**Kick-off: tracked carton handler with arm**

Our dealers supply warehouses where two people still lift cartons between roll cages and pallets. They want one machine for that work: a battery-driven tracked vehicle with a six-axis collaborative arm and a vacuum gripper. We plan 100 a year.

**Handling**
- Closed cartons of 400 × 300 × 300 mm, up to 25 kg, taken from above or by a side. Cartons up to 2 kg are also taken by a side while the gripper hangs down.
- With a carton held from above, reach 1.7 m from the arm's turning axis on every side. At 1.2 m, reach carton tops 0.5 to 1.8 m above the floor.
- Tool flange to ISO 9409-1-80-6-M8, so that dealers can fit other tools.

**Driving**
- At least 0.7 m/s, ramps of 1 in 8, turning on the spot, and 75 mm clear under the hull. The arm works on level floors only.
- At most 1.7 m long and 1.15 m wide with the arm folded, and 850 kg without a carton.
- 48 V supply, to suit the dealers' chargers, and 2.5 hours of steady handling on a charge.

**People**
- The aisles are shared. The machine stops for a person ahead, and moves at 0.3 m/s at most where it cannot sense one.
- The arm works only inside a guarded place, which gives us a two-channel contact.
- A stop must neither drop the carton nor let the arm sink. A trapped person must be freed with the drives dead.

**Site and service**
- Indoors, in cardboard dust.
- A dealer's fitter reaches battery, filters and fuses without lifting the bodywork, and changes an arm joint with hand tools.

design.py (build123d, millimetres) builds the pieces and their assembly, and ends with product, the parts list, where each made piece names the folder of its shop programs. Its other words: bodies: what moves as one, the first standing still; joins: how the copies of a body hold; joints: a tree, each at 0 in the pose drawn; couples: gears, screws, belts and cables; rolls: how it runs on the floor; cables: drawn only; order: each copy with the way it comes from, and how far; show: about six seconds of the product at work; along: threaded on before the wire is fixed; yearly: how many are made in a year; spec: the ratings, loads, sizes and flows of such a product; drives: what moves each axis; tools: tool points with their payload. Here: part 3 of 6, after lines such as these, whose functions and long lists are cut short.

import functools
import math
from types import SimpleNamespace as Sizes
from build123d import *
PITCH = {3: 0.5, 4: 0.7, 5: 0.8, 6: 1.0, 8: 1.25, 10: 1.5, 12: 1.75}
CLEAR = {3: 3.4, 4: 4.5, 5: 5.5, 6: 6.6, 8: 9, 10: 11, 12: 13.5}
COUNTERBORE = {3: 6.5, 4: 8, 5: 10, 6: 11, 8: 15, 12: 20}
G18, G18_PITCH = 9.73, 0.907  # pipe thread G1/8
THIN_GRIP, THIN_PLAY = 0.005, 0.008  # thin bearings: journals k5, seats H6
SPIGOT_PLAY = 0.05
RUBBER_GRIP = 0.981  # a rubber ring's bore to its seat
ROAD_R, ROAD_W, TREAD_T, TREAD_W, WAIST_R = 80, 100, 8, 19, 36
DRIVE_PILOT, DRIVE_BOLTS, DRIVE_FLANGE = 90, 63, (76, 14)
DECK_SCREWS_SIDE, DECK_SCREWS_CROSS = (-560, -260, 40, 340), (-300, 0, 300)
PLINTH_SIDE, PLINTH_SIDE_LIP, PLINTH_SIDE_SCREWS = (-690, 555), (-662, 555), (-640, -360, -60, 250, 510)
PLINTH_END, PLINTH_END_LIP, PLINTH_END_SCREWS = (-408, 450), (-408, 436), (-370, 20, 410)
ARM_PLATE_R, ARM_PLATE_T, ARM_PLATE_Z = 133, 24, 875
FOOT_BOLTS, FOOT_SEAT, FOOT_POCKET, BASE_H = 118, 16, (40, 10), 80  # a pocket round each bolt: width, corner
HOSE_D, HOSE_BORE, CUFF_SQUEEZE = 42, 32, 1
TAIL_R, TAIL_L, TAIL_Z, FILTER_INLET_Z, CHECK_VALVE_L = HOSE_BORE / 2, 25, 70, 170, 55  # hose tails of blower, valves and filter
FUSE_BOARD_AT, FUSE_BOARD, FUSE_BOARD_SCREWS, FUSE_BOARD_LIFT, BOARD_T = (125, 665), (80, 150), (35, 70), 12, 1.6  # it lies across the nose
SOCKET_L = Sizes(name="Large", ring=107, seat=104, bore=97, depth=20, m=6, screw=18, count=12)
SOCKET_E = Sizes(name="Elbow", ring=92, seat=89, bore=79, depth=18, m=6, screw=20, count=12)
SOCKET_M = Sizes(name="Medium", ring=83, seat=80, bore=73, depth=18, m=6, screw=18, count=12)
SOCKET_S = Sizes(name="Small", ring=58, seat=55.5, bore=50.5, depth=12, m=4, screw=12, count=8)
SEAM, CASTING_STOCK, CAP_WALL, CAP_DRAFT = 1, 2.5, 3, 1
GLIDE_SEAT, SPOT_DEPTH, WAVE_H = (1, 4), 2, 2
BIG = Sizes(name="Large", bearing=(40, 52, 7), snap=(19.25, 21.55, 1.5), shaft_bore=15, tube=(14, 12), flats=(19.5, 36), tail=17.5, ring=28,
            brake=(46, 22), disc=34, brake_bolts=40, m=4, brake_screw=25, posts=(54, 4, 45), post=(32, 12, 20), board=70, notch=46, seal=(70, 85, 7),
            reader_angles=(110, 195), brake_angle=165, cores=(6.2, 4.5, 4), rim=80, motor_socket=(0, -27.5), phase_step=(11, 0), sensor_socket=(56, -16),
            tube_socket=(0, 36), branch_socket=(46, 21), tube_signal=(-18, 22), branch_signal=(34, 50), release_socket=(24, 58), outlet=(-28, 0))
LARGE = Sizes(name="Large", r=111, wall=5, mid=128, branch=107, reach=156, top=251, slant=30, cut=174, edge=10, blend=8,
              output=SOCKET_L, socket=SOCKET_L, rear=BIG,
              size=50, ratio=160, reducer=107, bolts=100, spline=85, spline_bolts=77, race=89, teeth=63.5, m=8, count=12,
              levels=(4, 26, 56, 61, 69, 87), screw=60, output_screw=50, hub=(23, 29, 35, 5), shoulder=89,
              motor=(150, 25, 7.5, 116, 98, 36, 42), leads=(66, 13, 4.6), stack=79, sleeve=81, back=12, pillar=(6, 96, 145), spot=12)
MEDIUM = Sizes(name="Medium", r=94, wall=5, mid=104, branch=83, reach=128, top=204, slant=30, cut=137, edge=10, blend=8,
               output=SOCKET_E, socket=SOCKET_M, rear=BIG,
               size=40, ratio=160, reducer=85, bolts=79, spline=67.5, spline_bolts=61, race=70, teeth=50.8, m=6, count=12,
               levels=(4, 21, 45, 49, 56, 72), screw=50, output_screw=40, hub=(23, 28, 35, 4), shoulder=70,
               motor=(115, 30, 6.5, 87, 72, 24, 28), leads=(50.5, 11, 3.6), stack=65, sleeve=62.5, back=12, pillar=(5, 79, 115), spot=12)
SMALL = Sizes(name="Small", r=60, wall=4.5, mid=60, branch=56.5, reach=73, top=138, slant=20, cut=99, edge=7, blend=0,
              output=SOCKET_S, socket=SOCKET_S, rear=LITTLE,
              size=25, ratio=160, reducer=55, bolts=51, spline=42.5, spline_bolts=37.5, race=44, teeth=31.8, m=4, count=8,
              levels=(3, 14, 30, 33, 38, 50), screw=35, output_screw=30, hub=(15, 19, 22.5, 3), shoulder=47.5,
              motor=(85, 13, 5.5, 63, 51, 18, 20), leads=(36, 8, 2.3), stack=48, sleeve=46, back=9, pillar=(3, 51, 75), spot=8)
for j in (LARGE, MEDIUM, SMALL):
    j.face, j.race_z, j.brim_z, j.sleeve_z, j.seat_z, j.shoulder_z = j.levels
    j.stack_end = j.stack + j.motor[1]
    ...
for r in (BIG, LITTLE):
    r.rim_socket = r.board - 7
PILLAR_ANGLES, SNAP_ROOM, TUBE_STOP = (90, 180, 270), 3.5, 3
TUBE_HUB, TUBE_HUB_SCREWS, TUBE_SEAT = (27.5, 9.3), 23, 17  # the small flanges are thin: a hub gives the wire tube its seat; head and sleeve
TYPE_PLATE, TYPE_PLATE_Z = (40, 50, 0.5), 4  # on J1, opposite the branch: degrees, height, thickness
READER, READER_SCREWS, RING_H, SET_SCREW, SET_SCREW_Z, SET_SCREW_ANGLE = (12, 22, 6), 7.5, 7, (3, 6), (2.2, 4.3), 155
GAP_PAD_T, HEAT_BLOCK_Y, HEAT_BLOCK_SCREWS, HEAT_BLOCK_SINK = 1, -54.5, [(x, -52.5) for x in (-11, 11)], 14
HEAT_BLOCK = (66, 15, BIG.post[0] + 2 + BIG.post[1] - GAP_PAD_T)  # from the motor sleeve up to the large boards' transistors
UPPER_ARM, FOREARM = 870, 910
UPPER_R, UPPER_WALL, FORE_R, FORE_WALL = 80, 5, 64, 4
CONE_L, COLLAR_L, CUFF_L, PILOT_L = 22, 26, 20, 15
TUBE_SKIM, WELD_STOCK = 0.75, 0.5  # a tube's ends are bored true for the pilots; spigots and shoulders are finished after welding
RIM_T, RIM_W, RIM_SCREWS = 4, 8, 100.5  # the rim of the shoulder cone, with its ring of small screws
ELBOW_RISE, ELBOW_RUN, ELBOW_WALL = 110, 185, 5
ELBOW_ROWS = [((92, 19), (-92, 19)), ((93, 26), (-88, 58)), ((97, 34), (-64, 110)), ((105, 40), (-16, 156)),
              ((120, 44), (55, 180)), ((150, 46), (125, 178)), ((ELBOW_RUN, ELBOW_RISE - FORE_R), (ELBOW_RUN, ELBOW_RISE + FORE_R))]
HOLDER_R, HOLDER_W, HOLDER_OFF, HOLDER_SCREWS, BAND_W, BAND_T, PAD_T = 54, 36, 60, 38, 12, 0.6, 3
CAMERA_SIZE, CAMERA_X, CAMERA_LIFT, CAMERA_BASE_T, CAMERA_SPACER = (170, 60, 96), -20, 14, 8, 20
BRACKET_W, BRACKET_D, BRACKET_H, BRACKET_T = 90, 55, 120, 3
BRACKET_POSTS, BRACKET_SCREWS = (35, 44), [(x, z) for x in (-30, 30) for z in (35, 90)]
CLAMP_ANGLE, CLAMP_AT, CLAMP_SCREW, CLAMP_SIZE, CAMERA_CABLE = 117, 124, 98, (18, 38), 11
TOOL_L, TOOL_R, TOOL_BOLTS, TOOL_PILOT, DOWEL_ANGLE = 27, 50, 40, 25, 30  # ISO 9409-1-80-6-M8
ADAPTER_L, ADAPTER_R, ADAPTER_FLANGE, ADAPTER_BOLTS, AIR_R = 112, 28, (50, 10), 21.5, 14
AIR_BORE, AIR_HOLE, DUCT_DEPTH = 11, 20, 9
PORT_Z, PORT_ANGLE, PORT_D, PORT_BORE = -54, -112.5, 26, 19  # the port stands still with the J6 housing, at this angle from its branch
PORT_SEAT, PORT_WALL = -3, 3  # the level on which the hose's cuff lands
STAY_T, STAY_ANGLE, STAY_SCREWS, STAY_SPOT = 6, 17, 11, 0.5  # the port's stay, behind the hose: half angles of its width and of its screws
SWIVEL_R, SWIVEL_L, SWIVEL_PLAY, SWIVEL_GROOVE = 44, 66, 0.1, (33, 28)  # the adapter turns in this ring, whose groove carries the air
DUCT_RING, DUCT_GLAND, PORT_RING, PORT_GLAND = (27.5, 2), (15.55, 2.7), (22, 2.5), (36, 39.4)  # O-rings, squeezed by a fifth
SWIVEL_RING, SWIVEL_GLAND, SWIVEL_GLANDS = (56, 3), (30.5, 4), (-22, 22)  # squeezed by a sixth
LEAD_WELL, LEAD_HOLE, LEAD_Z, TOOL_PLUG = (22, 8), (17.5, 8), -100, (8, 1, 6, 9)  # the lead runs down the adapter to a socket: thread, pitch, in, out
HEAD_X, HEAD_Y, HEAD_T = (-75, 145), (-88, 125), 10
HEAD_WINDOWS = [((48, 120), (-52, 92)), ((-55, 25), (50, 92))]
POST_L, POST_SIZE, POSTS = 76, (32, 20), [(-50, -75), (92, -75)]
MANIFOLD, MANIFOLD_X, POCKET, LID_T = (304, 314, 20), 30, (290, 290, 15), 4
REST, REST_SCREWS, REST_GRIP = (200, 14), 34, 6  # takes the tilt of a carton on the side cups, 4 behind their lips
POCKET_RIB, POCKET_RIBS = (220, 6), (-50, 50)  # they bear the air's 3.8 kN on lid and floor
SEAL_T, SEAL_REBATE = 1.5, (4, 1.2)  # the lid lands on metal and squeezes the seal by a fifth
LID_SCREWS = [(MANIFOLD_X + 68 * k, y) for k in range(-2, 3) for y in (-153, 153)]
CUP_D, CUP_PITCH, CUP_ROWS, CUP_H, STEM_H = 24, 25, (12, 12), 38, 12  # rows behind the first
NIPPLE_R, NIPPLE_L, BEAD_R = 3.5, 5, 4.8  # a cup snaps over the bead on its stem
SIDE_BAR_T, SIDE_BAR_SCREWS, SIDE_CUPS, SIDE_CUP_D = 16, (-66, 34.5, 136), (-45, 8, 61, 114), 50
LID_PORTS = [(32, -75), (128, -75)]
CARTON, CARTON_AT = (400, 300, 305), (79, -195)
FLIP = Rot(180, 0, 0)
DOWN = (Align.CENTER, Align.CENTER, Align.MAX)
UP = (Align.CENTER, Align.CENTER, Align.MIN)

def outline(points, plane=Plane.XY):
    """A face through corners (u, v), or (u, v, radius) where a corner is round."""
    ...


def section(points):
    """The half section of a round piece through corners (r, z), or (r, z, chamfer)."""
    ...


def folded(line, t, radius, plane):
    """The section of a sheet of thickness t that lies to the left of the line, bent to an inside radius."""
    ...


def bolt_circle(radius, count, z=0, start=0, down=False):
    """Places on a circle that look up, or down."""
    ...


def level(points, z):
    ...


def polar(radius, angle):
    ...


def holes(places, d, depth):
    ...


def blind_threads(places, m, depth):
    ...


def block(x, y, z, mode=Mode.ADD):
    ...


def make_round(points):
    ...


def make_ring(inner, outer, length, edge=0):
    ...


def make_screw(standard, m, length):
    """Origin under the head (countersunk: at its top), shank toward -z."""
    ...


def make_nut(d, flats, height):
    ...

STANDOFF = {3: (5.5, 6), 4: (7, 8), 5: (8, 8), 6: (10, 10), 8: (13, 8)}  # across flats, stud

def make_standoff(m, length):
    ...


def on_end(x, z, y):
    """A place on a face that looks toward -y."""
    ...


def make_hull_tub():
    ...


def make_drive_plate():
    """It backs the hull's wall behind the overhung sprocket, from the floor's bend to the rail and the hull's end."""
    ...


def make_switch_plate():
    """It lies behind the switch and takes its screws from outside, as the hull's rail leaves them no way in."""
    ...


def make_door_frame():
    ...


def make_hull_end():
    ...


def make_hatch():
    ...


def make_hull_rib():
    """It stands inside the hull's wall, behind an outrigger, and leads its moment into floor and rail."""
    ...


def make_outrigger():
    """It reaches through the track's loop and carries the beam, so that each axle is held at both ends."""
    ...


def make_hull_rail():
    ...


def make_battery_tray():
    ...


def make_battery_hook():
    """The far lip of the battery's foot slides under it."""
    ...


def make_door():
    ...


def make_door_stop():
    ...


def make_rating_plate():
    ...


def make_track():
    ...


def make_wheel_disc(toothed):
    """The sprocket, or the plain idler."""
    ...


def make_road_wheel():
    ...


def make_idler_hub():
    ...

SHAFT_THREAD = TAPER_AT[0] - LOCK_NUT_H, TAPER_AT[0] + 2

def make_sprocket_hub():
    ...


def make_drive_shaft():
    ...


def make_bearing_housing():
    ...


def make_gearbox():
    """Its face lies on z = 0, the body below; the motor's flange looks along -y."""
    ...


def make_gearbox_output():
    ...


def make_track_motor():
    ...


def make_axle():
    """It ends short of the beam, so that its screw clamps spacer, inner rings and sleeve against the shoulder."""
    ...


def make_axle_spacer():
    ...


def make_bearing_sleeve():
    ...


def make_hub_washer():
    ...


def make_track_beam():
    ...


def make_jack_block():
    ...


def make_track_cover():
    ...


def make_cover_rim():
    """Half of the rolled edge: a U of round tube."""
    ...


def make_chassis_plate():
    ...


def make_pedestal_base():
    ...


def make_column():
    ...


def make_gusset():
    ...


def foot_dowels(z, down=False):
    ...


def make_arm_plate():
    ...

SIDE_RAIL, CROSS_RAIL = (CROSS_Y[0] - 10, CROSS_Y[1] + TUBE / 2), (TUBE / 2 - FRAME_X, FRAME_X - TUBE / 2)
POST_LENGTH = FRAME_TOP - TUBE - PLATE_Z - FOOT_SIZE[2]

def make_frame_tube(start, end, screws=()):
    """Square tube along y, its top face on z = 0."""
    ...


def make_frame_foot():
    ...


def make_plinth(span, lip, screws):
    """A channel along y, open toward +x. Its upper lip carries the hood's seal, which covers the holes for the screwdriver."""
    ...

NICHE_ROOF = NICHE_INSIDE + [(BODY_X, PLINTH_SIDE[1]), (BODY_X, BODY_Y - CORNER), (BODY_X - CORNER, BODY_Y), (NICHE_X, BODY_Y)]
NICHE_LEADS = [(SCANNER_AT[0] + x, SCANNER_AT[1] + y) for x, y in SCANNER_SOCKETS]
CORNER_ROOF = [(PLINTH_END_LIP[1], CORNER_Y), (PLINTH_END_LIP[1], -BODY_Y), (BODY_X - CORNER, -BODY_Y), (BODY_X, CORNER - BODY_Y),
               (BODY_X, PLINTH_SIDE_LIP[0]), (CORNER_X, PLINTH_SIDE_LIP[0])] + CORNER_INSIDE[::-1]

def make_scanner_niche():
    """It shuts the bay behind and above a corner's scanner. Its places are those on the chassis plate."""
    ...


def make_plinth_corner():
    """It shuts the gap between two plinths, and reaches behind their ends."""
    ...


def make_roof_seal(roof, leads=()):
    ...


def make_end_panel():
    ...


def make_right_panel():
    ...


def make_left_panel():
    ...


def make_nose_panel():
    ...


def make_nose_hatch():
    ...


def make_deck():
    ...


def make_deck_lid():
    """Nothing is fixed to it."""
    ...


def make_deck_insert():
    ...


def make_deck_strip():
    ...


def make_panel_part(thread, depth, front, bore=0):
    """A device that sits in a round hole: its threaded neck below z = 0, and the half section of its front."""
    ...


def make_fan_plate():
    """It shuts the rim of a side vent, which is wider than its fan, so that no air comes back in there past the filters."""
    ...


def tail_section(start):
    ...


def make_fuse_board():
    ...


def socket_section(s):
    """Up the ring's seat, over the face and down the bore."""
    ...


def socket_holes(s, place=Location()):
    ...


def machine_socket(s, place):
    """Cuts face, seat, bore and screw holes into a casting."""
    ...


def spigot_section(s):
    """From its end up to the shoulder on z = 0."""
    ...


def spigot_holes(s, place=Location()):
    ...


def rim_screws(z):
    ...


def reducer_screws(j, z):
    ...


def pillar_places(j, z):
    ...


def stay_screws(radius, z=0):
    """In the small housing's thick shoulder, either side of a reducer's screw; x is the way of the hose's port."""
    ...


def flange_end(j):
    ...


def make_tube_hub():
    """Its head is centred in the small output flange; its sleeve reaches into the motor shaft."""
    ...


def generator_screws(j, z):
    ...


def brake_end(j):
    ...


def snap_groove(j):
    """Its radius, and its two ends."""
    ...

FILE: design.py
def make_motor_shaft(j):
    """The rear bearing lies between a shoulder and a snap ring, and takes the wave generator's thrust both ways."""
    r, (bore, _, collar, m), (root, _, groove_end) = j.rear, j.hub, snap_groove(j)
    journal, width, seat = r.bearing[0] / 2 + THIN_GRIP, r.bearing[2], j.motor[4] / 2 - 0.02
    start, end, land, hub_z = j.face - width, j.plate_z - 1.5, r.bearing[0] / 2 - 0.02, j.back_z + SNAP_ROOM
    room, room_end = TUBE_HUB[1] + 0.7, flange_end(j) + TUBE_STOP + TUBE_SEAT + 1
    mouth = [(r.shaft_bore, room_end), (room, room_end), (room, start, 0.3)] if j is SMALL else [(r.shaft_bore, start, 0.3)]  # round the tube's hub
    with BuildPart() as shaft:
        revolve(section(mouth + [(journal, start, 0.3), (journal, j.face), (journal + 1.7, j.face), (journal + 1.7, j.face + 0.5),
                         (bore - 0.01, j.face + 0.5), (bore - 0.01, j.race_z),
                         (collar, j.race_z, 0.5), (collar, j.stack - 5), (seat + 2, j.stack - 5), (seat + 2, j.stack - 2), (seat, j.stack - 2),
                         (seat, j.stack_end + 2, 0.5), (r.bearing[0] / 2 + 1.8, j.stack_end + 2), (r.bearing[0] / 2 + 1.8, j.bearing_z), (journal, j.bearing_z),
                         (journal, j.back_z), (root, j.back_z), (root, groove_end), (land, groove_end), (land, hub_z - 0.5),
                         (r.flats[0], hub_z), (r.flats[0], brake_end(j) + 1), (r.tail, brake_end(j) + 1),
                         (r.tail, end, 0.3), (r.shaft_bore, end, 0.3)]), Axis.Z)
        blind_threads(generator_screws(j, j.race_z), m, 2.5 * m)
        for side in (-1, 1):  # flats for the brake's hub
            block(sorted((side * r.flats[1] / 2, side * 30)), (-30, 30), (hub_z, end), Mode.SUBTRACT)
    return shaft.part


def post_places(r, z):
    radius, count, start = r.posts
    return bolt_circle(radius, count, z, start)


def make_motor_sleeve(j):
    """The brake clamps the rear bearing's outer ring against the lip."""
    r, bore = j.rear, j.motor[0] / 2 + 0.025
    seat, lip = r.bearing[1] / 2 + THIN_PLAY, r.bearing[1] / 2 - 2
    with BuildPart() as sleeve:
        revolve(section([(bore, j.sleeve_z, 0.5), (j.reducer - 0.04, j.sleeve_z), (j.reducer - 0.04, j.seat_z, 0.5), (j.sleeve, j.seat_z), (j.sleeve, j.back_z, 1),
                         (seat, j.back_z, 0.3), (seat, j.bearing_z), (lip, j.bearing_z), (lip, j.wall_z),
                         (bore - 1.2, j.wall_z), (bore - 1.2, j.stack_end), (bore, j.stack_end)]), Axis.Z)
        holes(reducer_screws(j, j.sleeve_z), CLEAR[j.m], j.seat_z - j.sleeve_z)
        holes(post_places(r, j.back_z) + bolt_circle(r.brake_bolts, 3, j.back_z) + level(HEAT_BLOCK_SCREWS * (r is BIG), j.back_z), r.m, j.back)
        holes([Pos(j.leads[0], 0, j.back_z)], j.leads[1], j.back)  # over the windings, for the motor's leads
    return sleeve.part


def make_stator(j):
    outside, stack, _, inside, _, slots, _ = j.motor
    with BuildPart() as stator:
        add(make_ring(inside / 2, outside / 2, stack))
        with PolarLocations(inside / 2, slots):
            Box(2.4, 1.2, stack, align=UP, mode=Mode.SUBTRACT)
    return stator.part


def make_windings(j):
    outside, stack, tall, inside, *_ = j.motor
    with BuildPart() as windings:
        with Locations((0, 0, -tall), (0, 0, stack)):
            add(make_ring(inside / 2 + 1.3, outside / 2 - 2.5, tall, 1.5))
    return windings.part


def make_rotor(j):
    _, stack, _, inside, bore, _, poles = j.motor
    with BuildPart() as rotor:
        with Locations((0, 0, -2)):
            add(make_ring(bore / 2, inside / 2 - 0.6, stack + 4, 0.5))
            with PolarLocations(inside / 2 - 0.6, poles):
                Box(5, 0.5, stack + 4, align=UP, mode=Mode.SUBTRACT)
    return rotor.part


def make_brake_body(r):
    """Coil, springs, armature and cover plate round the friction disc."""
    radius, height = r.brake
    hub = r.flats[0] + 3.5
    with BuildPart() as brake:
        revolve(section([(hub, 0), (radius, 0), (radius, height, 0.5), (hub, height), (hub, height - 2), (r.disc + 0.5, height - 2),
                         (r.disc + 0.5, height - 5.3), (hub, height - 5.3)]), Axis.Z)
        holes(bolt_circle(r.brake_bolts, 3, height), CLEAR[r.m], height)
        holes(bolt_circle(r.brake_bolts, 3, height), COUNTERBORE[r.m], r.m + 0.5)
    return brake.part


def make_brake_disc(r):
    height, hub = r.brake[1], r.flats[0] + 3
    with BuildPart() as disc:
        revolve(section([(0, SNAP_ROOM), (hub, SNAP_ROOM), (hub, height - 5.15), (r.disc, height - 5.15), (r.disc, height - 2.15), (hub, height - 2.15), (hub, height), (0, height)]), Axis.Z)
        with BuildSketch():
            Circle(r.flats[0] + 0.03)
            Rectangle(r.flats[1] + 0.06, 60, mode=Mode.INTERSECT)
        extrude(amount=height, mode=Mode.SUBTRACT)
    return disc.part


def set_screw(radius, upper):
    return Rot(0, 0, SET_SCREW_ANGLE) * Pos(radius, 0, SET_SCREW_Z[upper]) * Rot(0, 90, 0)


def make_encoder_ring(r, upper):
    """The motor's stands on the shaft's shoulder; the output's hangs by a lip on the wire tube's end. The track lies beside the set screw."""
    bore = r.tube[0] + 0.05 if upper else r.tail + 0.02
    top = [(r.tube[1], RING_H, 0.8), (r.tube[1], RING_H - 1), (bore, RING_H - 1)] if upper else [(bore, RING_H, 0.3)]
    with BuildPart() as ring:
        revolve(section([(bore, 0, 0.3), (r.ring, 0, 0.3), (r.ring, RING_H, 0.3)] + top), Axis.Z)
        holes([set_screw(r.ring, upper)], SET_SCREW[0], r.ring)
    return ring.part


def reader_place(r, upper):
    """The motor's reader hangs under the encoder plate, the output's stands on it."""
    return Rot(0, 0, r.reader_angles[upper]) * Pos(r.ring + 0.5 + READER[0] / 2, 0, 2 * upper) * (Location() if upper else FLIP)


def reader_screws(r, upper):
    return [reader_place(r, upper) * Pos(0, k * READER_SCREWS, -2) * FLIP for k in (-1, 1)]


def make_reader():
    with BuildPart() as reader:
        Box(*READER, align=UP)
        holes([Pos(0, k * READER_SCREWS, READER[2]) for k in (-1, 1)], 3, READER[2])
    return reader.part


def rear_disc(r, bore):
    """The outline of the encoder plate and the board behind the brake, with a notch for the leads."""
    with BuildSketch() as disc:
        Circle(r.board)
        Circle(bore, mode=Mode.SUBTRACT)
        with Locations((r.board, 0)):
            RectangleRounded(2 * (r.board - r.notch), 14, 3, mode=Mode.SUBTRACT)
    return disc.sketch


def make_encoder_plate(r):
    with BuildPart() as plate:
        extrude(rear_disc(r, r.tube[0] + 2), amount=2)
        holes(post_places(r, 2), CLEAR[r.m], 2)
        holes(reader_screws(r, False) + reader_screws(r, True), CLEAR[3], 2)
        if r is BIG:
            block((-HEAT_BLOCK[0] / 2 - 1, HEAT_BLOCK[0] / 2 + 1), (-r.board, HEAT_BLOCK_Y + HEAT_BLOCK[1] / 2 + 1), (0, 2), Mode.SUBTRACT)
    return plate.part


def make_heat_block():
    with BuildPart() as bar:
        with Locations((0, HEAT_BLOCK_Y)):
            Box(*HEAT_BLOCK, align=UP)
        holes(level(HEAT_BLOCK_SCREWS, HEAT_BLOCK[2]), CLEAR[BIG.m], HEAT_BLOCK[2])
        holes(level(HEAT_BLOCK_SCREWS, HEAT_BLOCK[2]), COUNTERBORE[BIG.m], HEAT_BLOCK_SINK)
    return bar.part


def make_driver_board(r):
    with BuildPart() as board:
        extrude(rear_disc(r, r.tube[1] + 1), amount=BOARD_T)
        holes(post_places(r, BOARD_T), r.m + 0.2, BOARD_T)
    return board.part


def make_cable_plate(r):
    radius, count, start = r.posts
    with BuildPart() as plate:
        with BuildSketch():
            with PolarLocations(radius / 2, count, start):
                SlotCenterToCenter(radius, 4 * r.m)
            Circle(r.tube[0] + 12)
            Circle(r.tube[0] + 2, mode=Mode.SUBTRACT)
            with PolarLocations(r.tube[0] + 7, 3):
                Rectangle(2.5, 5, mode=Mode.SUBTRACT)  # for cable ties
        extrude(amount=1.5)
        holes(post_places(r, 1.5), CLEAR[r.m], 1.5)
    return plate.part


def wire_tube_span(j):
    return flange_end(j) + TUBE_STOP, j.plate_z + 2 + RING_H


def make_wire_tube(j):
    start, end = wire_tube_span(j)
    return make_ring(j.rear.tube[1], j.rear.tube[0], end - start)


def make_glide_ring(j):
    return make_ring(j.reducer - 2.4, j.reducer + GLIDE_SEAT[0] + 0.04, GLIDE_SEAT[1])


def make_seal_holder(j):
    """With its lip seal it keeps the reducer's grease from motor and brake."""
    return make_ring(j.rear.seal[1] / 2 - 0.02, j.motor[0] / 2, j.rear.seal[2], 0.3)


def make_tube_bush(r):
    """It steadies the wire tube in the encoder plate, and is shut in by the ring above its flange."""
    bore, seat = r.tube[0] + 0.06, r.tube[0] + 2.04
    return make_round([(bore, -0.8, 0.3), (seat, -0.8, 0.3), (seat, 2), (seat + 1.5, 2), (seat + 1.5, 2.6), (bore, 2.6)])


def make_block(*size):
    with BuildPart() as piece:
        Box(*size, align=UP)
    return piece.part


JOINT_SIZES = {j.name: j for j in (LARGE, MEDIUM, SMALL)}


# ================================================================ links
def make_arm_base():
    """Its socket's face is z = 0."""
    s, foot = SOCKET_L, -BASE_H
    with BuildPart() as base:
        revolve(section([(ARM_PLATE_R - 1, foot, 1), (ARM_PLATE_R - 1, foot + FOOT_SEAT + 4), (s.ring, -s.depth - 6), (s.ring, -s.depth)] + socket_section(s)
                        + [(s.bore - 2, -s.depth), (s.bore - 2, foot, 1)]), Axis.Z)
        socket_holes(s)
        holes(bolt_circle(FOOT_BOLTS, 8, -s.depth, 22.5), CLEAR[12], BASE_H)
        with BuildSketch(Plane.XY.offset(foot + FOOT_SEAT)):  # ribs stay between the pockets
            with PolarLocations(FOOT_BOLTS - FOOT_POCKET[1], 8, 22.5):
                RectangleRounded(FOOT_POCKET[0], FOOT_POCKET[0], FOOT_POCKET[1], align=(Align.MIN, Align.CENTER))
        extrude(amount=BASE_H, mode=Mode.SUBTRACT)
        holes(foot_dowels(foot, True), 8, 12)
    return base.part


def make_type_plate():
    angle, height, thick = TYPE_PLATE
    with BuildPart() as plate:
        extrude(pad(LARGE.r, 0, thick, angle / 2), amount=height, dir=(0, 0, 1))
    return plate.part


def tube_pilot(radius, wall):
    return radius - wall + TUBE_SKIM - SPIGOT_PLAY


def make_tube_end(s, length, radius, wall, bore):
    """A spigot, a collar that runs to the tube's radius, and a pilot for the tube."""
    pilot = tube_pilot(radius, wall)
    with BuildPart() as end:
        cone = [(s.seat, 0), (s.seat, RIM_T), (s.seat - RIM_W, RIM_T), (radius, length - 2), (radius, length)]
        collar = cone if s is SOCKET_L else [(radius, 0, 0.5), (radius, length)]
        mouth = [(pilot - 4, length + PILOT_L), (pilot - 4, length - 6), (bore, length - 6 - abs(pilot - 4 - bore))] if pilot - 4 > bore else [(bore, length + PILOT_L)]
        revolve(section(spigot_section(s) + collar + [(pilot, length), (pilot, length + PILOT_L, 1)] + mouth + [(bore, 1 - s.depth, 0.5)]), Axis.Z)
        spigot_holes(s)
        if s is SOCKET_L:
            holes(rim_screws(RIM_T), CLEAR[3], RIM_T)
    return end.part


def make_tube(radius, wall, span):
    length, bore, seat, depth = span[1] - span[0], radius - wall, radius - wall + TUBE_SKIM, PILOT_L + 1
    return make_round([(seat, 0, 0.5), (radius, 0), (radius, length), (seat, length, 0.5), (seat, length - depth), (bore, length - depth), (bore, depth), (seat, depth)])


SHOULDER_CONE, ELBOW_COLLAR = (SOCKET_L, CONE_L, UPPER_R, UPPER_WALL, 71), (SOCKET_M, COLLAR_L, UPPER_R, UPPER_WALL, 55)
WRIST_CUFF = (SOCKET_S, CUFF_L, FORE_R, FORE_WALL, 38)
UPPER_TUBE = (LARGE.reach + CONE_L, UPPER_ARM - MEDIUM.reach - COLLAR_L)
FORE_TUBE = (ELBOW_RUN, FOREARM - SMALL.reach - CUFF_L)
ELBOW_MOUTH = Pos(ELBOW_RUN, 0, ELBOW_RISE) * Rot(0, 90, 0)


@functools.cache
def elbow_body(inside, prints=0):
    """The elbow casting's outside with its stock, or the room in it."""
    s, stock, last = SOCKET_E, CASTING_STOCK, len(ELBOW_ROWS) - 1
    walls = [s.ring - s.bore + stock, 9] + [ELBOW_WALL] * (last - 3) + [7, FORE_WALL + 5]
    circles, middles, radii = [], [], []
    for (near, far), wall in zip(ELBOW_ROWS, walls):
        near, far = Vector(near[0], 0, near[1]), Vector(far[0], 0, far[1])
        middles.append((near + far) / 2)
        radii.append((near - far).length / 2 - wall * inside)
        circles.append(Wire.make_circle(radii[-1], Plane(middles[-1], x_dir=near - far, z_dir=(near - far).cross(Vector(0, 1, 0)))))
    with BuildPart() as body:
        add(Solid.sweep_multi(circles, Edge.make_spline(middles)))
        ends = body.faces().filter_by(GeomType.PLANE)
        extrude(ends.sort_by(Axis.Z)[0], amount=middles[0].Z + stock + prints, dir=(0, 0, -1))
        extrude(ends.sort_by(Axis.Z)[-1], amount=PILOT_L + stock + prints, dir=(1, 0, 0))
    return body.part


def make_forearm_elbow():
    pilot = tube_pilot(FORE_R, FORE_WALL)
    with BuildPart() as elbow:
        add(elbow_body(False))
        add(elbow_body(True, 1), mode=Mode.SUBTRACT)
        machine_socket(SOCKET_E, FLIP)
        with Locations(ELBOW_MOUTH):
            add(make_round([(0, PILOT_L), (pilot, PILOT_L, 0.5), (pilot, 0), (FORE_R + 5, 0), (FORE_R + 5, 2 * PILOT_L), (0, 2 * PILOT_L)]), mode=Mode.SUBTRACT)
    return elbow.part


# ================================================================ hose holders
def pad_angle(radius):
    return math.degrees(math.asin(27 / (radius + PAD_T)))


def pad(radius, inner, outer, angle):
    """A piece of a ring round the link, toward +x."""
    with BuildSketch() as sector:
        with BuildLine():
            ThreePointArc(*[polar(radius + inner, k * angle) for k in (-1, 0, 1)])
            ThreePointArc(*[polar(radius + outer, k * angle) for k in (-1, 0, 1)])
            for k in (-1, 1):
                Line(polar(radius + inner, k * angle), polar(radius + outer, k * angle))
        make_face()
    return sector.sketch


def holder_screws(x):
    return [Pos(x, k * HOLDER_SCREWS) * Rot(0, 90, 0) for k in (-1, 1)]


def make_hose_saddle(radius):
    middle = radius + HOLDER_OFF
    with BuildPart() as saddle:
        with Locations((middle, 0)):
            Cylinder(HOLDER_R, HOLDER_W)
        chamfer(saddle.edges().filter_by(GeomType.CIRCLE), 4)
        block((radius - 5, middle), (-22, 22), (2 - HOLDER_W / 2, HOLDER_W / 2 - 2))
        block((middle, middle + HOLDER_R), (-HOLDER_R, HOLDER_R), (-HOLDER_W, HOLDER_W), Mode.SUBTRACT)
        Cylinder(radius + 1, 2 * HOLDER_W, mode=Mode.SUBTRACT)
        extrude(pad(radius, 0, PAD_T, pad_angle(radius)), amount=HOLDER_W / 2, both=True)
        extrude(pad(radius, PAD_T, PAD_T + 2, 45), amount=BAND_W / 2 + 0.5, both=True, mode=Mode.SUBTRACT)  # the band's tunnel
        holes([Pos(middle, 0, HOLDER_W)], HOSE_D + 1, 2 * HOLDER_W)
        holes(holder_screws(middle), 3.7, 18)
    return saddle.part


def make_hose_cap():
    with BuildPart() as cap:
        Cylinder(HOLDER_R, HOLDER_W)
        chamfer(cap.edges().filter_by(GeomType.CIRCLE), 4)
        block((-HOLDER_R, 0), (-HOLDER_R, HOLDER_R), (-HOLDER_W, HOLDER_W), Mode.SUBTRACT)
        holes([Pos(0, 0, HOLDER_W)], HOSE_D + 1, 2 * HOLDER_W)
        holes(holder_screws(HOLDER_R), CLEAR[5], HOLDER_R)
        holes(holder_screws(HOLDER_R), 11, HOLDER_R - 10)
    return cap.part


def make_tapping_screw():
    return make_round([(0, -25), (2.4, -25, 1), (2.4, 0), (4.75, 0), (4.75, 3.7, 1.2), (0, 3.7)])


PORT_BAND, PORT_HOSE = HOLDER_W / 2 + BAND_W / 2 + 1, SWIVEL_R + HOLDER_OFF
PORT_DROP = SEAM + TOOL_L - PORT_Z  # under the J6 housing's face
STAY_SEATS = stay_screws(SMALL.r + STAY_T - STAY_SPOT, PORT_DROP)


def port_screws(x):
    return [Pos(0, 0, (PORT_SEAT + HOLDER_W / 2) / 2) * place for place in holder_screws(x)]


def make_hose_port():
    """The last holder: its stay is screwed to the J6 housing, and it holds the swivel ring still.

    The hose's cuff lands on a shoulder round a tail; the air dips under that shoulder on its way from the ring.
    """
    spigot, (near, far), tip = PORT_D / 2 - 0.25, PORT_GLAND, SWIVEL_GROOVE[0] + 0.2
    low = PORT_SEAT - PORT_WALL - 1 - PORT_BORE / 2
    floor = low - PORT_BORE / 2
    with BuildLine(Plane.XZ) as duct:
        FilletPolyline((0, 0), (SWIVEL_R + 8, 0), (SWIVEL_R + 34, low), (PORT_HOSE, low), radius=20)
    with BuildPart() as port:
        with Locations((PORT_HOSE, 0)):
            Cylinder(HOLDER_R, HOLDER_W)
        chamfer(port.edges().filter_by(GeomType.CIRCLE), 2)
        block((SWIVEL_R / 2, PORT_HOSE), (-22, 22), (2 - HOLDER_W / 2, HOLDER_W / 2 - 2))
        with Locations((PORT_HOSE, 0, floor - PORT_WALL - 0.5)):
            Cone(TAIL_R, 2 * TAIL_R, PORT_WALL + 1 - floor - HOLDER_W / 2, align=UP)
        with BuildSketch(Plane.YZ):
            Circle(PORT_BORE / 2 + PORT_WALL)
        sweep(path=duct.line)
        Cylinder(SWIVEL_R + 1, 2 * HOLDER_W, mode=Mode.SUBTRACT)
        extrude(Pos(0, 0, -HOLDER_W / 2) * pad(SWIVEL_R, 0, PAD_T, pad_angle(SWIVEL_R)), amount=HOLDER_W + BAND_W + 2, dir=(0, 0, 1))
        extrude(pad(SMALL.r, 0, STAY_T, STAY_ANGLE), amount=STAY_SEATS[0].position.Z + 10, dir=(0, 0, 1))
        holes(STAY_SEATS, CLEAR[4], STAY_T)
        holes([seat * Pos(0, 0, STAY_SPOT) for seat in STAY_SEATS], COUNTERBORE[4], STAY_SPOT)
        with Locations(Rot(0, 90, 0)):  # a spigot with an O-ring enters the ring
            add(make_round([(0, tip), (spigot, tip, 0.8), (spigot, near), (PORT_RING[0] / 2, near), (PORT_RING[0] / 2, far), (spigot, far),
                            (spigot, SWIVEL_R + 2), (0, SWIVEL_R + 2)]))
        block((PORT_HOSE, PORT_HOSE + HOLDER_R), (-HOLDER_R, HOLDER_R), (PORT_SEAT, HOLDER_W), Mode.SUBTRACT)  # the clamp's place
        holes([Pos(PORT_HOSE, 0, HOLDER_W / 2)], HOSE_D - CUFF_SQUEEZE, HOLDER_W / 2 - PORT_SEAT)
        with Locations((PORT_HOSE, 0, PORT_SEAT)):
            add(make_round(tail_section(0)))
        holes([Pos(PORT_HOSE, 0, PORT_SEAT + TAIL_L)], HOSE_BORE - 2 * PORT_WALL, PORT_SEAT + TAIL_L - floor + 0.5)
        with BuildSketch(Plane.YZ):
            Circle(PORT_BORE / 2)
        sweep(path=duct.line, mode=Mode.SUBTRACT)
        holes(port_screws(PORT_HOSE), 3.7, 18)
    return port.part


def swivel_grooves():
    """In the ring's bore: radius, and the two ends."""
    (air, width), (gland, gland_width) = SWIVEL_GROOVE, SWIVEL_GLAND
    return [(air, -width / 2, width / 2)] + [(gland, z - gland_width / 2, z + gland_width / 2) for z in SWIVEL_GLANDS]


def make_swivel_ring():
    """The adapter turns in it between two greased O-rings, so that J6 never moves the hose."""
    with BuildPart() as ring:
        with Locations((0, 0, -SWIVEL_L / 2)):
            add(make_ring(ADAPTER_R + SWIVEL_PLAY, SWIVEL_R, SWIVEL_L, 1))
        for radius, start, end in swivel_grooves():
            holes([Pos(0, 0, end)], 2 * radius, end - start)
        holes([Pos(SWIVEL_R, 0) * Rot(0, 90, 0)], PORT_D, SWIVEL_R)
    return ring.part


def make_port_clamp():
    """It squeezes the hose's cuff onto the port's tail."""
    with BuildPart() as clamp:
        revolve(section([((HOSE_D - CUFF_SQUEEZE) / 2, PORT_SEAT + 0.3), (HOLDER_R, PORT_SEAT + 0.3), (HOLDER_R, HOLDER_W / 2, 2),
                         ((HOSE_D - CUFF_SQUEEZE) / 2, HOLDER_W / 2)]), Axis.Z)
        block((-HOLDER_R, 0), (-HOLDER_R, HOLDER_R), (-HOLDER_W, HOLDER_W), Mode.SUBTRACT)
        holes(port_screws(HOLDER_R), CLEAR[5], HOLDER_R)
        holes(port_screws(HOLDER_R), 11, HOLDER_R - 10)
    return clamp.part

def make_band(radius):
    """A worm-drive band round the link and over the holder's pad."""
    angle, worm = pad_angle(radius), min(5, radius / 10)
    leave = angle + math.degrees(math.acos(radius / (radius + PAD_T)))
    with BuildPart() as band:
        with BuildSketch():
            for off, mode in ((BAND_T, Mode.ADD), (0, Mode.SUBTRACT)):
                with BuildLine():
                    ThreePointArc(*[polar(radius + PAD_T + off, k * angle) for k in (-1, 0, 1)])
                    ThreePointArc(*[polar(radius + off, a) for a in (leave, 180, -leave)])
                    for k in (-1, 1):
                        Line(polar(radius + PAD_T + off, k * angle), polar(radius + off, k * leave))
                make_face(mode=mode)
        extrude(amount=BAND_W / 2, both=True)
        with Locations(Pos(-radius - worm - 0.3, 0) * Rot(90, 0, 0)):
            Cylinder(worm, 5 * worm)  # worm housing
    return band.part


# ================================================================ camera
def bracket_posts():
    return [(k * BRACKET_POSTS[0], BRACKET_POSTS[1]) for k in (-1, 1)]


def make_camera_base():
    with BuildPart() as base:
        Cylinder(LARGE.r - 4, CAMERA_BASE_T, align=UP)
        holes(pillar_places(LARGE, CAMERA_BASE_T), CLEAR[6], CAMERA_BASE_T)
        holes(level(bracket_posts() + [polar(CLAMP_SCREW, CLAMP_ANGLE)], CAMERA_BASE_T), 5, CAMERA_BASE_T)
    return base.part


def make_cable_clamp():
    """It hangs over the edge of the camera's base, and takes the cable's pull off the plug."""
    (d, height), reach = CLAMP_SIZE, CLAMP_AT - CLAMP_SCREW
    with BuildPart() as clamp:
        block((-reach - 7, 0), (-7, 7), (0, 3))
        with Locations((0, 0, 5)):
            Cylinder(d / 2, height, align=DOWN)
        holes([Pos(0, 0, 5)], CAMERA_CABLE, height)
        holes([Pos(-reach, 0, 3)], CLEAR[5], 3)
    return clamp.part


def make_camera_bracket():
    with BuildPart() as bracket:
        line = [(BRACKET_D, BRACKET_H), (0, BRACKET_H), (0, 0), (BRACKET_D, 0)]
        extrude(folded(line, BRACKET_T, BRACKET_T, Plane.YZ), amount=BRACKET_W / 2, both=True)
        holes(level(bracket_posts(), BRACKET_H), CLEAR[5], BRACKET_H)
        holes([on_end(x, z, 0) for x, z in BRACKET_SCREWS], CLEAR[5], BRACKET_T)
        holes([on_end(0, BRACKET_H / 2, 0)], 36, BRACKET_T)
    return bracket.part


def make_camera():
    """Its back lies on y = 0, its lenses look along -y."""
    width, depth, height = CAMERA_SIZE
    with BuildPart() as camera:
        block((CAMERA_X - width / 2, CAMERA_X + width / 2), (-depth, 0), (CAMERA_LIFT, CAMERA_LIFT + height))
        fillet(camera.edges().filter_by(Axis.Y), 8)
        holes([on_end(CAMERA_X + x, CAMERA_LIFT + height / 2, -depth) for x in (-55, 0, 55)], 32, 4)
        holes([Pos(x, 0, z) * Rot(-90, 0, 0) for x, z in BRACKET_SCREWS], 5, 12)
        with Locations(Pos(0, 0, BRACKET_H / 2) * Rot(-90, 0, 0)):
            Cylinder(9, 26, align=UP)  # plug
    return camera.part


# ================================================================ gripper
def tool_dowel(z, down):
    return bolt_circle(TOOL_BOLTS, 1, z, DOWEL_ANGLE, down)


TOOL_PLUG_SEAT = Pos(ADAPTER_R, 0, LEAD_Z) * Rot(0, 90, 0)


def make_tool_socket():
    d, _, inside, outside = TOOL_PLUG
    return make_round([(0, -inside), (d / 2, -inside, 0.5), (d / 2, 0), (5.5, 0), (5.5, 3), (d / 2, 3), (d / 2, outside), (0, outside)])


def make_tool_flange():
    s = SOCKET_S
    with BuildPart() as flange:
        revolve(section([(TOOL_R, -TOOL_L, 1), (TOOL_R, -s.depth - 5), (s.ring, -s.depth - 5, 0.5), (s.ring, -s.depth)] + socket_section(s)
                        + [(10, -s.depth), (10, 6 - TOOL_L), (TOOL_PILOT, 6 - TOOL_L), (TOOL_PILOT, -TOOL_L, 0.5)]), Axis.Z)
        socket_holes(s)
        holes(bolt_circle(TOOL_BOLTS, 6, -TOOL_L, down=True), 8, TOOL_L - s.depth)
        holes(tool_dowel(-TOOL_L, True), 8, TOOL_L - s.depth)
    return flange.part


def make_adapter():
    """The air rises in its bore to a cross hole, inside the swivel ring; the lead has a hole of its own beside them."""
    (flange, thick), (well, well_depth), (lead, lead_d), top = ADAPTER_FLANGE, LEAD_WELL, LEAD_HOLE, PORT_Z + AIR_HOLE / 2 + 4
    with BuildPart() as adapter:
        revolve(section([(0, -well_depth), (well, -well_depth), (well, 4), (TOOL_PILOT - 0.02, 4, 0.5), (TOOL_PILOT - 0.02, 0), (flange, 0, 0.5), (flange, -thick, 0.5),
                         (ADAPTER_R, -thick), (ADAPTER_R, -ADAPTER_L, 1), (DUCT_GLAND[0], -ADAPTER_L, 0.3), (DUCT_GLAND[0], DUCT_GLAND[1] - ADAPTER_L),
                         (AIR_R, DUCT_GLAND[1] - ADAPTER_L), (AIR_R, DUCT_DEPTH - ADAPTER_L), (AIR_BORE, DUCT_DEPTH - ADAPTER_L), (AIR_BORE, top), (0, top)]), Axis.Z)
        holes(bolt_circle(TOOL_BOLTS, 6), CLEAR[8], thick)
        holes(tool_dowel(0, False), 8, thick)
        blind_threads(bolt_circle(ADAPTER_BOLTS, 4, -ADAPTER_L, 45, True), 6, 16)
        holes([on_end(0, PORT_Z, -ADAPTER_R)], AIR_HOLE, 2 * ADAPTER_R)
        holes([Pos(lead, 0, -well_depth)], lead_d, -LEAD_Z - well_depth)
        holes([TOOL_PLUG_SEAT], TOOL_PLUG[0], TOOL_PLUG[2] + 0.5)
        holes([TOOL_PLUG_SEAT], TOOL_PLUG[0] - TOOL_PLUG[1], ADAPTER_R - lead)
    return adapter.part


SIDE_BAR_Y = HEAD_Y[1] - SIDE_BAR_T / 2
POST_SCREWS = POSTS + [(x, SIDE_BAR_Y) for x in SIDE_BAR_SCREWS]
DUCT_R = AIR_R - 0.05


def make_head_plate():
    with BuildPart() as plate:
        extrude(outline([(x, y, 5) for x, y in zip((HEAD_X[0], HEAD_X[1], HEAD_X[1], HEAD_X[0]), (HEAD_Y[0], HEAD_Y[0], HEAD_Y[1], HEAD_Y[1]))]), amount=HEAD_T, dir=(0, 0, -1))
        holes([Location()], 2 * AIR_R + 0.6, HEAD_T)
        holes(bolt_circle(ADAPTER_BOLTS, 4, start=45) + level(POST_SCREWS, 0), CLEAR[6], HEAD_T)
        with BuildSketch():
            for (left, right), (near, far) in HEAD_WINDOWS:  # the lead's plug passes the first
                with Locations((left, near)):
                    RectangleRounded(right - left, far - near, 12, align=Align.MIN)
        extrude(amount=-HEAD_T, mode=Mode.SUBTRACT)
    return plate.part


def make_air_duct():
    collar, end = POST_L - 0.5, POST_L + HEAD_T + DUCT_DEPTH - 1
    return make_round([(AIR_BORE, -LID_T), (DUCT_R, -LID_T, 0.5), (DUCT_R, 0), (16, 0), (16, collar), (DUCT_R, collar), (DUCT_R, end, 1), (AIR_BORE, end)])


def make_gripper_post():
    with BuildPart() as post:
        Box(*POST_SIZE, POST_L, align=UP)
        blind_threads([Pos(0, 0, POST_L), FLIP], 6, 16)
    return post.part


def make_side_bar():
    with BuildPart() as bar:
        block(HEAD_X, (-SIDE_BAR_T / 2, SIDE_BAR_T / 2), (0, POST_L))
        blind_threads([Pos(x, 0, z) * turn for x in SIDE_BAR_SCREWS for z, turn in ((POST_L, Location()), (0, FLIP))], 6, 16)
        holes([Pos(x, 0) * FLIP for x in SIDE_CUPS], 7, POST_L / 2 + 2)
        ports = [Pos(x, SIDE_BAR_T / 2, POST_L / 2) * Rot(-90, 0, 0) for x in SIDE_CUPS]
        holes(ports, G18, 9)
        holes(ports, 8.8, 13)
    return bar.part


def manifold_outline():
    return outline([(MANIFOLD_X + i * MANIFOLD[0] / 2, k * MANIFOLD[1] / 2, 6) for i, k in ((-1, -1), (1, -1), (1, 1), (-1, 1))])


def pocket_outline(wider=0):
    return outline([(MANIFOLD_X + i * (POCKET[0] / 2 + wider), k * (POCKET[1] / 2 + wider), 9 + wider) for i, k in ((-1, -1), (1, -1), (1, 1), (-1, 1))])


def pocket_ribs():
    with BuildSketch() as ribs:
        with Locations(*[(MANIFOLD_X, y) for y in POCKET_RIBS]):
            SlotOverall(*POCKET_RIB)
    return ribs.sketch


def cup_places():
    return [(MANIFOLD_X + CUP_PITCH * (i - (CUP_ROWS[0] - 1) / 2), CUP_PITCH * (k - (CUP_ROWS[1] - 1) / 2)) for k in range(CUP_ROWS[1]) for i in range(CUP_ROWS[0])]


def make_manifold_lid():
    with BuildPart() as lid:
        extrude(manifold_outline(), amount=LID_T, dir=(0, 0, -1))
        holes([Location()], 2 * AIR_R + 0.3, LID_T)
        holes(level(POST_SCREWS, 0), CLEAR[6], LID_T)
        holes(level([(x, SIDE_BAR_Y) for x in SIDE_CUPS], 0), 7, LID_T)
        holes(level(LID_SCREWS, 0), CLEAR[4], LID_T)
        holes(level(LID_PORTS, 0), G18, LID_T)
    return lid.part


def make_manifold_seal():
    with BuildPart() as seal:
        extrude(pocket_outline(SEAL_REBATE[0] - 0.5), amount=SEAL_T, dir=(0, 0, -1))
        extrude(pocket_outline(), amount=SEAL_T, dir=(0, 0, -1), mode=Mode.SUBTRACT)
    return seal.part


def make_manifold():
    with BuildPart() as manifold:
        extrude(manifold_outline(), amount=MANIFOLD[2], dir=(0, 0, -1))
        extrude(pocket_outline(), amount=POCKET[2], dir=(0, 0, -1), mode=Mode.SUBTRACT)
        extrude(pocket_outline(SEAL_REBATE[0]), amount=SEAL_REBATE[1], dir=(0, 0, -1), mode=Mode.SUBTRACT)
        extrude(pocket_ribs(), amount=POCKET[2], dir=(0, 0, -1))
        holes(level(cup_places(), -POCKET[2]), G18, MANIFOLD[2] - POCKET[2])
        blind_threads(level(LID_SCREWS, 0), 4, 10)
        blind_threads(rest_screws(0), 4, 7)
    return manifold.part


def rest_screws(out):
    """So far outside the manifold's side, between the lid's screws, looking outward."""
    return [Pos(MANIFOLD_X + k * REST_SCREWS, MANIFOLD[1] / 2 + out, -MANIFOLD[2] / 2) * Rot(-90, 0, 0) for k in (-1, 1)]


def make_carton_rest():
    """Its places are those on the manifold."""
    (length, thick), side = REST, MANIFOLD[1] / 2
    with BuildPart() as rest:
        block((MANIFOLD_X - length / 2, MANIFOLD_X + length / 2), (side, side + thick), (-MANIFOLD[2], 0))
        holes(rest_screws(thick), CLEAR[4], thick)
        holes(rest_screws(thick), COUNTERBORE[4], thick - REST_GRIP)
    return rest.part


def make_cup_stem():
    """G1/8, with a valve that shuts when its cup is not covered."""
    with BuildPart() as stem:
        with BuildSketch():
            RegularPolygon(7, 6, major_radius=False)
        extrude(amount=-5)
        neck = -STEM_H - NIPPLE_L
        revolve(section([(0, 7.5), (G18 / 2, 7.5), (G18 / 2, -STEM_H), (NIPPLE_R, -STEM_H), (NIPPLE_R, neck), (BEAD_R, neck), (BEAD_R, neck - 0.7),
                         (NIPPLE_R - 0.5, neck - 3), (0, neck - 3)]), Axis.Z)
        Cylinder(1.75, 60, mode=Mode.SUBTRACT)
    return stem.part


def make_cup(d):
    fold = (CUP_H - NIPPLE_L) / 2.6
    outside = [(0.3 * d, 0), (0.3 * d, -NIPPLE_L)]
    for k in range(2):
        outside += [(0.49 * d, -NIPPLE_L - (k + 0.45) * fold), (0.36 * d, -NIPPLE_L - (k + 1) * fold)]
    outside += [(d / 2, -CUP_H)]
    return make_round(outside + [(r - 1.5, z) for r, z in outside[:0:-1]] + [(NIPPLE_R * RUBBER_GRIP, -NIPPLE_L), (NIPPLE_R * RUBBER_GRIP, 0)])


def make_lid_device(size):
    """A valve or switch on a G1/8 nipple."""
    with BuildPart() as device:
        Cylinder(G18 / 2, LID_T + 1, align=DOWN)
        Cylinder(8, 8, align=UP)
        with Locations((0, 0, 8)):
            Box(*size, align=UP)
    return device.part


def make_carton():
    with BuildPart() as carton:
        Box(*CARTON)
        Box(*[size - 8 for size in CARTON], mode=Mode.SUBTRACT)
    return carton.part


# ================================================================ parts list
PIECES, MAKERS = {}, {}
STEEL, ALLOY, SHEET_ALLOY, CASTING = "mild steel S235", "aluminium 6061-T6", "aluminium 5052-H32", "aluminium A356"
BLUE, BLACK, WHITE, SILVER = "#1553b8 paint", "#1c1c1c paint", "#f1f1ee paint", "aluminium"
BLACK_PLASTIC, RUBBER, ZINC = "#1b1b1d plastic", "black rubber", "zinc steel"


def made(name, material, finish, maker, *sizes, **more):
    PIECES[name] = {"folder": name.lower().replace(" ", "_"), "material": material, "finish": finish, **more}
    MAKERS[name] = functools.partial(maker, *sizes)
    return name


def bought(name, sold_as, material, finish, grams, maker, *sizes, **more):
    entry = {"bought": sold_as, "material": material, "finish": finish, "grams": grams, **more}
    PIECES[name] = {key: value for key, value in entry.items() if value is not None}
    MAKERS[name] = functools.partial(maker, *sizes)
    return name


def threads(places, d, length, male=False, pitch=None):
    return [{"male": male, "d": d, "pitch": pitch or PITCH[d], "from": point(p), "to": point(p, 0, 0, -length)} for p in places]


def point(place, x=0, y=0, z=0):
    return [round(v, 3) for v in (place * Pos(x, y, z)).position]


def way(place, x=0, y=0, z=1):
    return [round(v, 6) for v in (place * Pos(x, y, z)).position - place.position]


def screw(m, length, standard="ISO4762", finish=None):
    kind = {"ISO4762": "Screw", "ISO7380": "Button screw", "ISO10642": "Countersunk screw", "ISO4017": "Hexagon screw", "ISO4026": "Set screw"}[standard]
    return bought(f"{kind} M{m}x{length}", f"{standard} M{m}x{length}", None, finish, None, make_screw, standard, m, length)


def standoff(m, length, aluminium=False):
    (flats, stud), (material, finish, density) = STANDOFF[m], ("aluminium", SILVER, 0.002) if aluminium else ("steel", ZINC, 0.006)
    return bought(f"Standoff M{m}x{length}", f"hexagon standoff M{m} x {length}, male and female", material, finish, round(density * flats ** 2 * length, 1), make_standoff, m, length,
                  threads=threads([Location()], m, stud, True) + threads([Pos(0, 0, length)], m, min(length - 3, 3 * m)))


def panel_nut(d, pitch):
    return bought(f"Panel nut M{d}", f"panel nut M{d} x {pitch}", "brass", "nickel", round(0.012 * d * d + 1), make_nut, d, d + 4 + d // 10, 4, threads=threads([Pos(0, 0, 4)], d, 4, pitch=pitch))


def panel_part(name, sold_as, finish, grams, d, pitch, depth, front, bore=0):
    return bought(name, sold_as, "PA6", finish, grams, make_panel_part, d, depth, front, bore, threads=threads([Location()], d, depth, True, pitch))


def ball_bearing(number, bore, outside, width):
    """The names of its inner and its outer ring."""
    step = 0.16 * (outside - bore)
    thin = {6808: 16, 6805: 11}.get(number)
    sold_as, grams = (f"thin section bearing {bore} x {outside} x {width}, radial, sealed on both sides and greased for life, clearance C3, 3.4 kN", thin) if thin else (f"BEARING {number}", None)
    material = grams and "bearing steel"
    return (bought(f"Bearing {number} inner ring", sold_as, material, None, grams, make_ring, bore / 2, bore / 2 + step, width, 0.3),
            bought(f"Bearing {number} outer ring", sold_as, material, None, grams, make_ring, bore / 2 + step + 0.02, outside / 2, width, 0.3))


made("Hull tub", STEEL, BLACK, make_hull_tub)
made("Door frame", STEEL, BLACK, make_door_frame)
made("Hull end", STEEL, BLACK, make_hull_end)
made("Hull hatch", "steel DC01", BLACK, make_hatch)
made("Hull rib", STEEL, BLACK, make_hull_rib)
made("Drive plate", STEEL, BLACK, make_drive_plate)
made("Outrigger", STEEL, BLACK, make_outrigger)
made("Battery hook", STEEL, BLACK, make_battery_hook)
made("Hull rail", STEEL, BLACK, make_hull_rail)
made("Battery tray", STEEL, BLACK, make_battery_tray)
made("Door stop", STEEL, BLACK, make_door_stop)
made("Switch plate", STEEL, ZINC, make_switch_plate)
made("Door", STEEL, BLACK, make_door)
made("Rating plate", SHEET_ALLOY, SILVER, make_rating_plate)
made("Jack block", STEEL, BLACK, make_jack_block)
made("Axle", "steel C45", ZINC, make_axle)
made("Axle spacer", "steel C45", ZINC, make_axle_spacer)
made("Bearing sleeve", "steel C45", ZINC, make_bearing_sleeve)
made("Road wheel", ALLOY, SILVER, make_road_wheel)
made("Idler hub", "steel C45", "blackened steel", make_idler_hub)
made("Idler disc", "steel C45", "blackened steel", make_wheel_disc, False)
made("Sprocket", "steel C45", "blackened steel", make_wheel_disc, True)
made("Sprocket hub", "steel C45", "blackened steel", make_sprocket_hub)
made("Drive shaft", "alloy steel 42CrMo4", "blackened steel", make_drive_shaft, threads=threads([Pos(0, 0, SHAFT_THREAD[0]) * FLIP], 40, SHAFT_THREAD[1] - SHAFT_THREAD[0], True, 1.5))
made("Bearing housing", "steel C45", "blackened steel", make_bearing_housing)
made("Hub washer", "steel C45", ZINC, make_hub_washer)
made("Track beam", STEEL, BLACK, make_track_beam)
made("Track cover", "steel DC01", BLUE, make_track_cover)
made("Cover rim", STEEL, BLUE, make_cover_rim)
made("Chassis plate", STEEL, BLACK, make_chassis_plate)
made("Pedestal base", STEEL, BLACK, make_pedestal_base)
made("Pedestal column", STEEL, BLACK, make_column)
made("Gusset", STEEL, BLACK, make_gusset)
made("Arm plate", STEEL, BLACK, make_arm_plate)
made("Side rail", STEEL, BLACK, make_frame_tube, *SIDE_RAIL, DECK_SCREWS_SIDE)
made("Cross rail", STEEL, BLACK, make_frame_tube, *CROSS_RAIL, DECK_SCREWS_CROSS)
made("Frame post", STEEL, BLACK, make_frame_tube, 0, POST_LENGTH)
made("Frame foot", STEEL, BLACK, make_frame_foot)
made("Side plinth", "steel DC01", BLUE, make_plinth, PLINTH_SIDE, PLINTH_SIDE_LIP, PLINTH_SIDE_SCREWS)
made("End plinth", "steel DC01", BLUE, make_plinth, PLINTH_END, PLINTH_END_LIP, PLINTH_END_SCREWS)
made("Scanner niche", "PA12", BLACK_PLASTIC, make_scanner_niche)
made("Plinth corner", "PA12", BLACK_PLASTIC, make_plinth_corner)
made("Niche seal", "foam", "black foam", make_roof_seal, NICHE_ROOF, NICHE_LEADS)
made("Corner seal", "foam", "black foam", make_roof_seal, CORNER_ROOF)
made("End panel", "steel DC01", BLUE, make_end_panel)
made("Right panel", "steel DC01", BLUE, make_right_panel)
made("Left panel", "steel DC01", BLUE, make_left_panel)
made("Nose panel", "steel DC01", BLUE, make_nose_panel)
made("Nose hatch", "steel DC01", BLUE, make_nose_hatch)
made("Fan plate", SHEET_ALLOY, BLACK, make_fan_plate)
made("Deck", SHEET_ALLOY, "#2b2b2b paint", make_deck)
made("Deck lid", SHEET_ALLOY, "#2b2b2b paint", make_deck_lid)
made("Deck insert", SHEET_ALLOY, "#2b2b2b paint", make_deck_insert)
made("Deck strip", STEEL, ZINC, make_deck_strip)
made("Fuse board", "FR4", "green", make_fuse_board)
made("Arm base", ALLOY, WHITE, make_arm_base)
made("Shoulder cone", ALLOY, WHITE, make_tube_end, *SHOULDER_CONE)
made("Upper arm tube", ALLOY, WHITE, make_tube, UPPER_R, UPPER_WALL, UPPER_TUBE)
made("Elbow collar", ALLOY, WHITE, make_tube_end, *ELBOW_COLLAR)
made("Forearm elbow", CASTING, WHITE, make_forearm_elbow)
made("Forearm tube", ALLOY, WHITE, make_tube, FORE_R, FORE_WALL, FORE_TUBE)
made("Wrist cuff", ALLOY, WHITE, make_tube_end, *WRIST_CUFF)
made("Heat block", ALLOY, SILVER, make_heat_block)
made("Small tube hub", ALLOY, SILVER, make_tube_hub)
made("Swivel ring", "acetal (POM)", "white plastic", make_swivel_ring)
made("Hose port", "PA12", BLACK_PLASTIC, make_hose_port)
made("Port clamp", "PA12", BLACK_PLASTIC, make_port_clamp)
made("Camera base", SHEET_ALLOY, BLACK, make_camera_base)
made("Camera bracket", SHEET_ALLOY, BLACK, make_camera_bracket)
made("Tool flange", ALLOY, SILVER, make_tool_flange)
made("Gripper adapter", ALLOY, SILVER, make_adapter)
made("Head plate", ALLOY, SILVER, make_head_plate)
made("Air duct", ALLOY, SILVER, make_air_duct)
made("Gripper post", ALLOY, SILVER, make_gripper_post)
made("Side cup bar", ALLOY, SILVER, make_side_bar)
made("Manifold lid", ALLOY, SILVER, make_manifold_lid)
made("Manifold seal", "rubber NBR", RUBBER, make_manifold_seal)
made("Manifold", ALLOY, SILVER, make_manifold)
made("Carton rest", "acetal (POM)", "white plastic", make_carton_rest)

GEARMOTOR = "servo gearmotor 48 V 1.5 kW 3000 rpm, brake and encoder, bevel planetary gearbox 50 to 1, 220 N m, hollow output 35"
bought("Gearbox", GEARMOTOR, "aluminium and steel", "#3a3d40 paint", 11000, make_gearbox, threads=threads(bolt_circle(DRIVE_BOLTS, 4, start=45), 10, 20))
bought("Gearbox output", GEARMOTOR, "alloy steel", "steel", 1500, make_gearbox_output)
bought("Track motor", GEARMOTOR, "steel and copper", BLACK, 8500, make_track_motor)
bought("Track", "rubber track 190 x 60 x 54, steel cords and cores", "rubber NR", "#1d1d1d rubber", 29000, make_track)
bought("Wheel tread", "rubber tread ring 160 x 144 x 19", "rubber NR", RUBBER, 85, make_ring, ROAD_R - TREAD_T, ROAD_R, TREAD_W, 1)
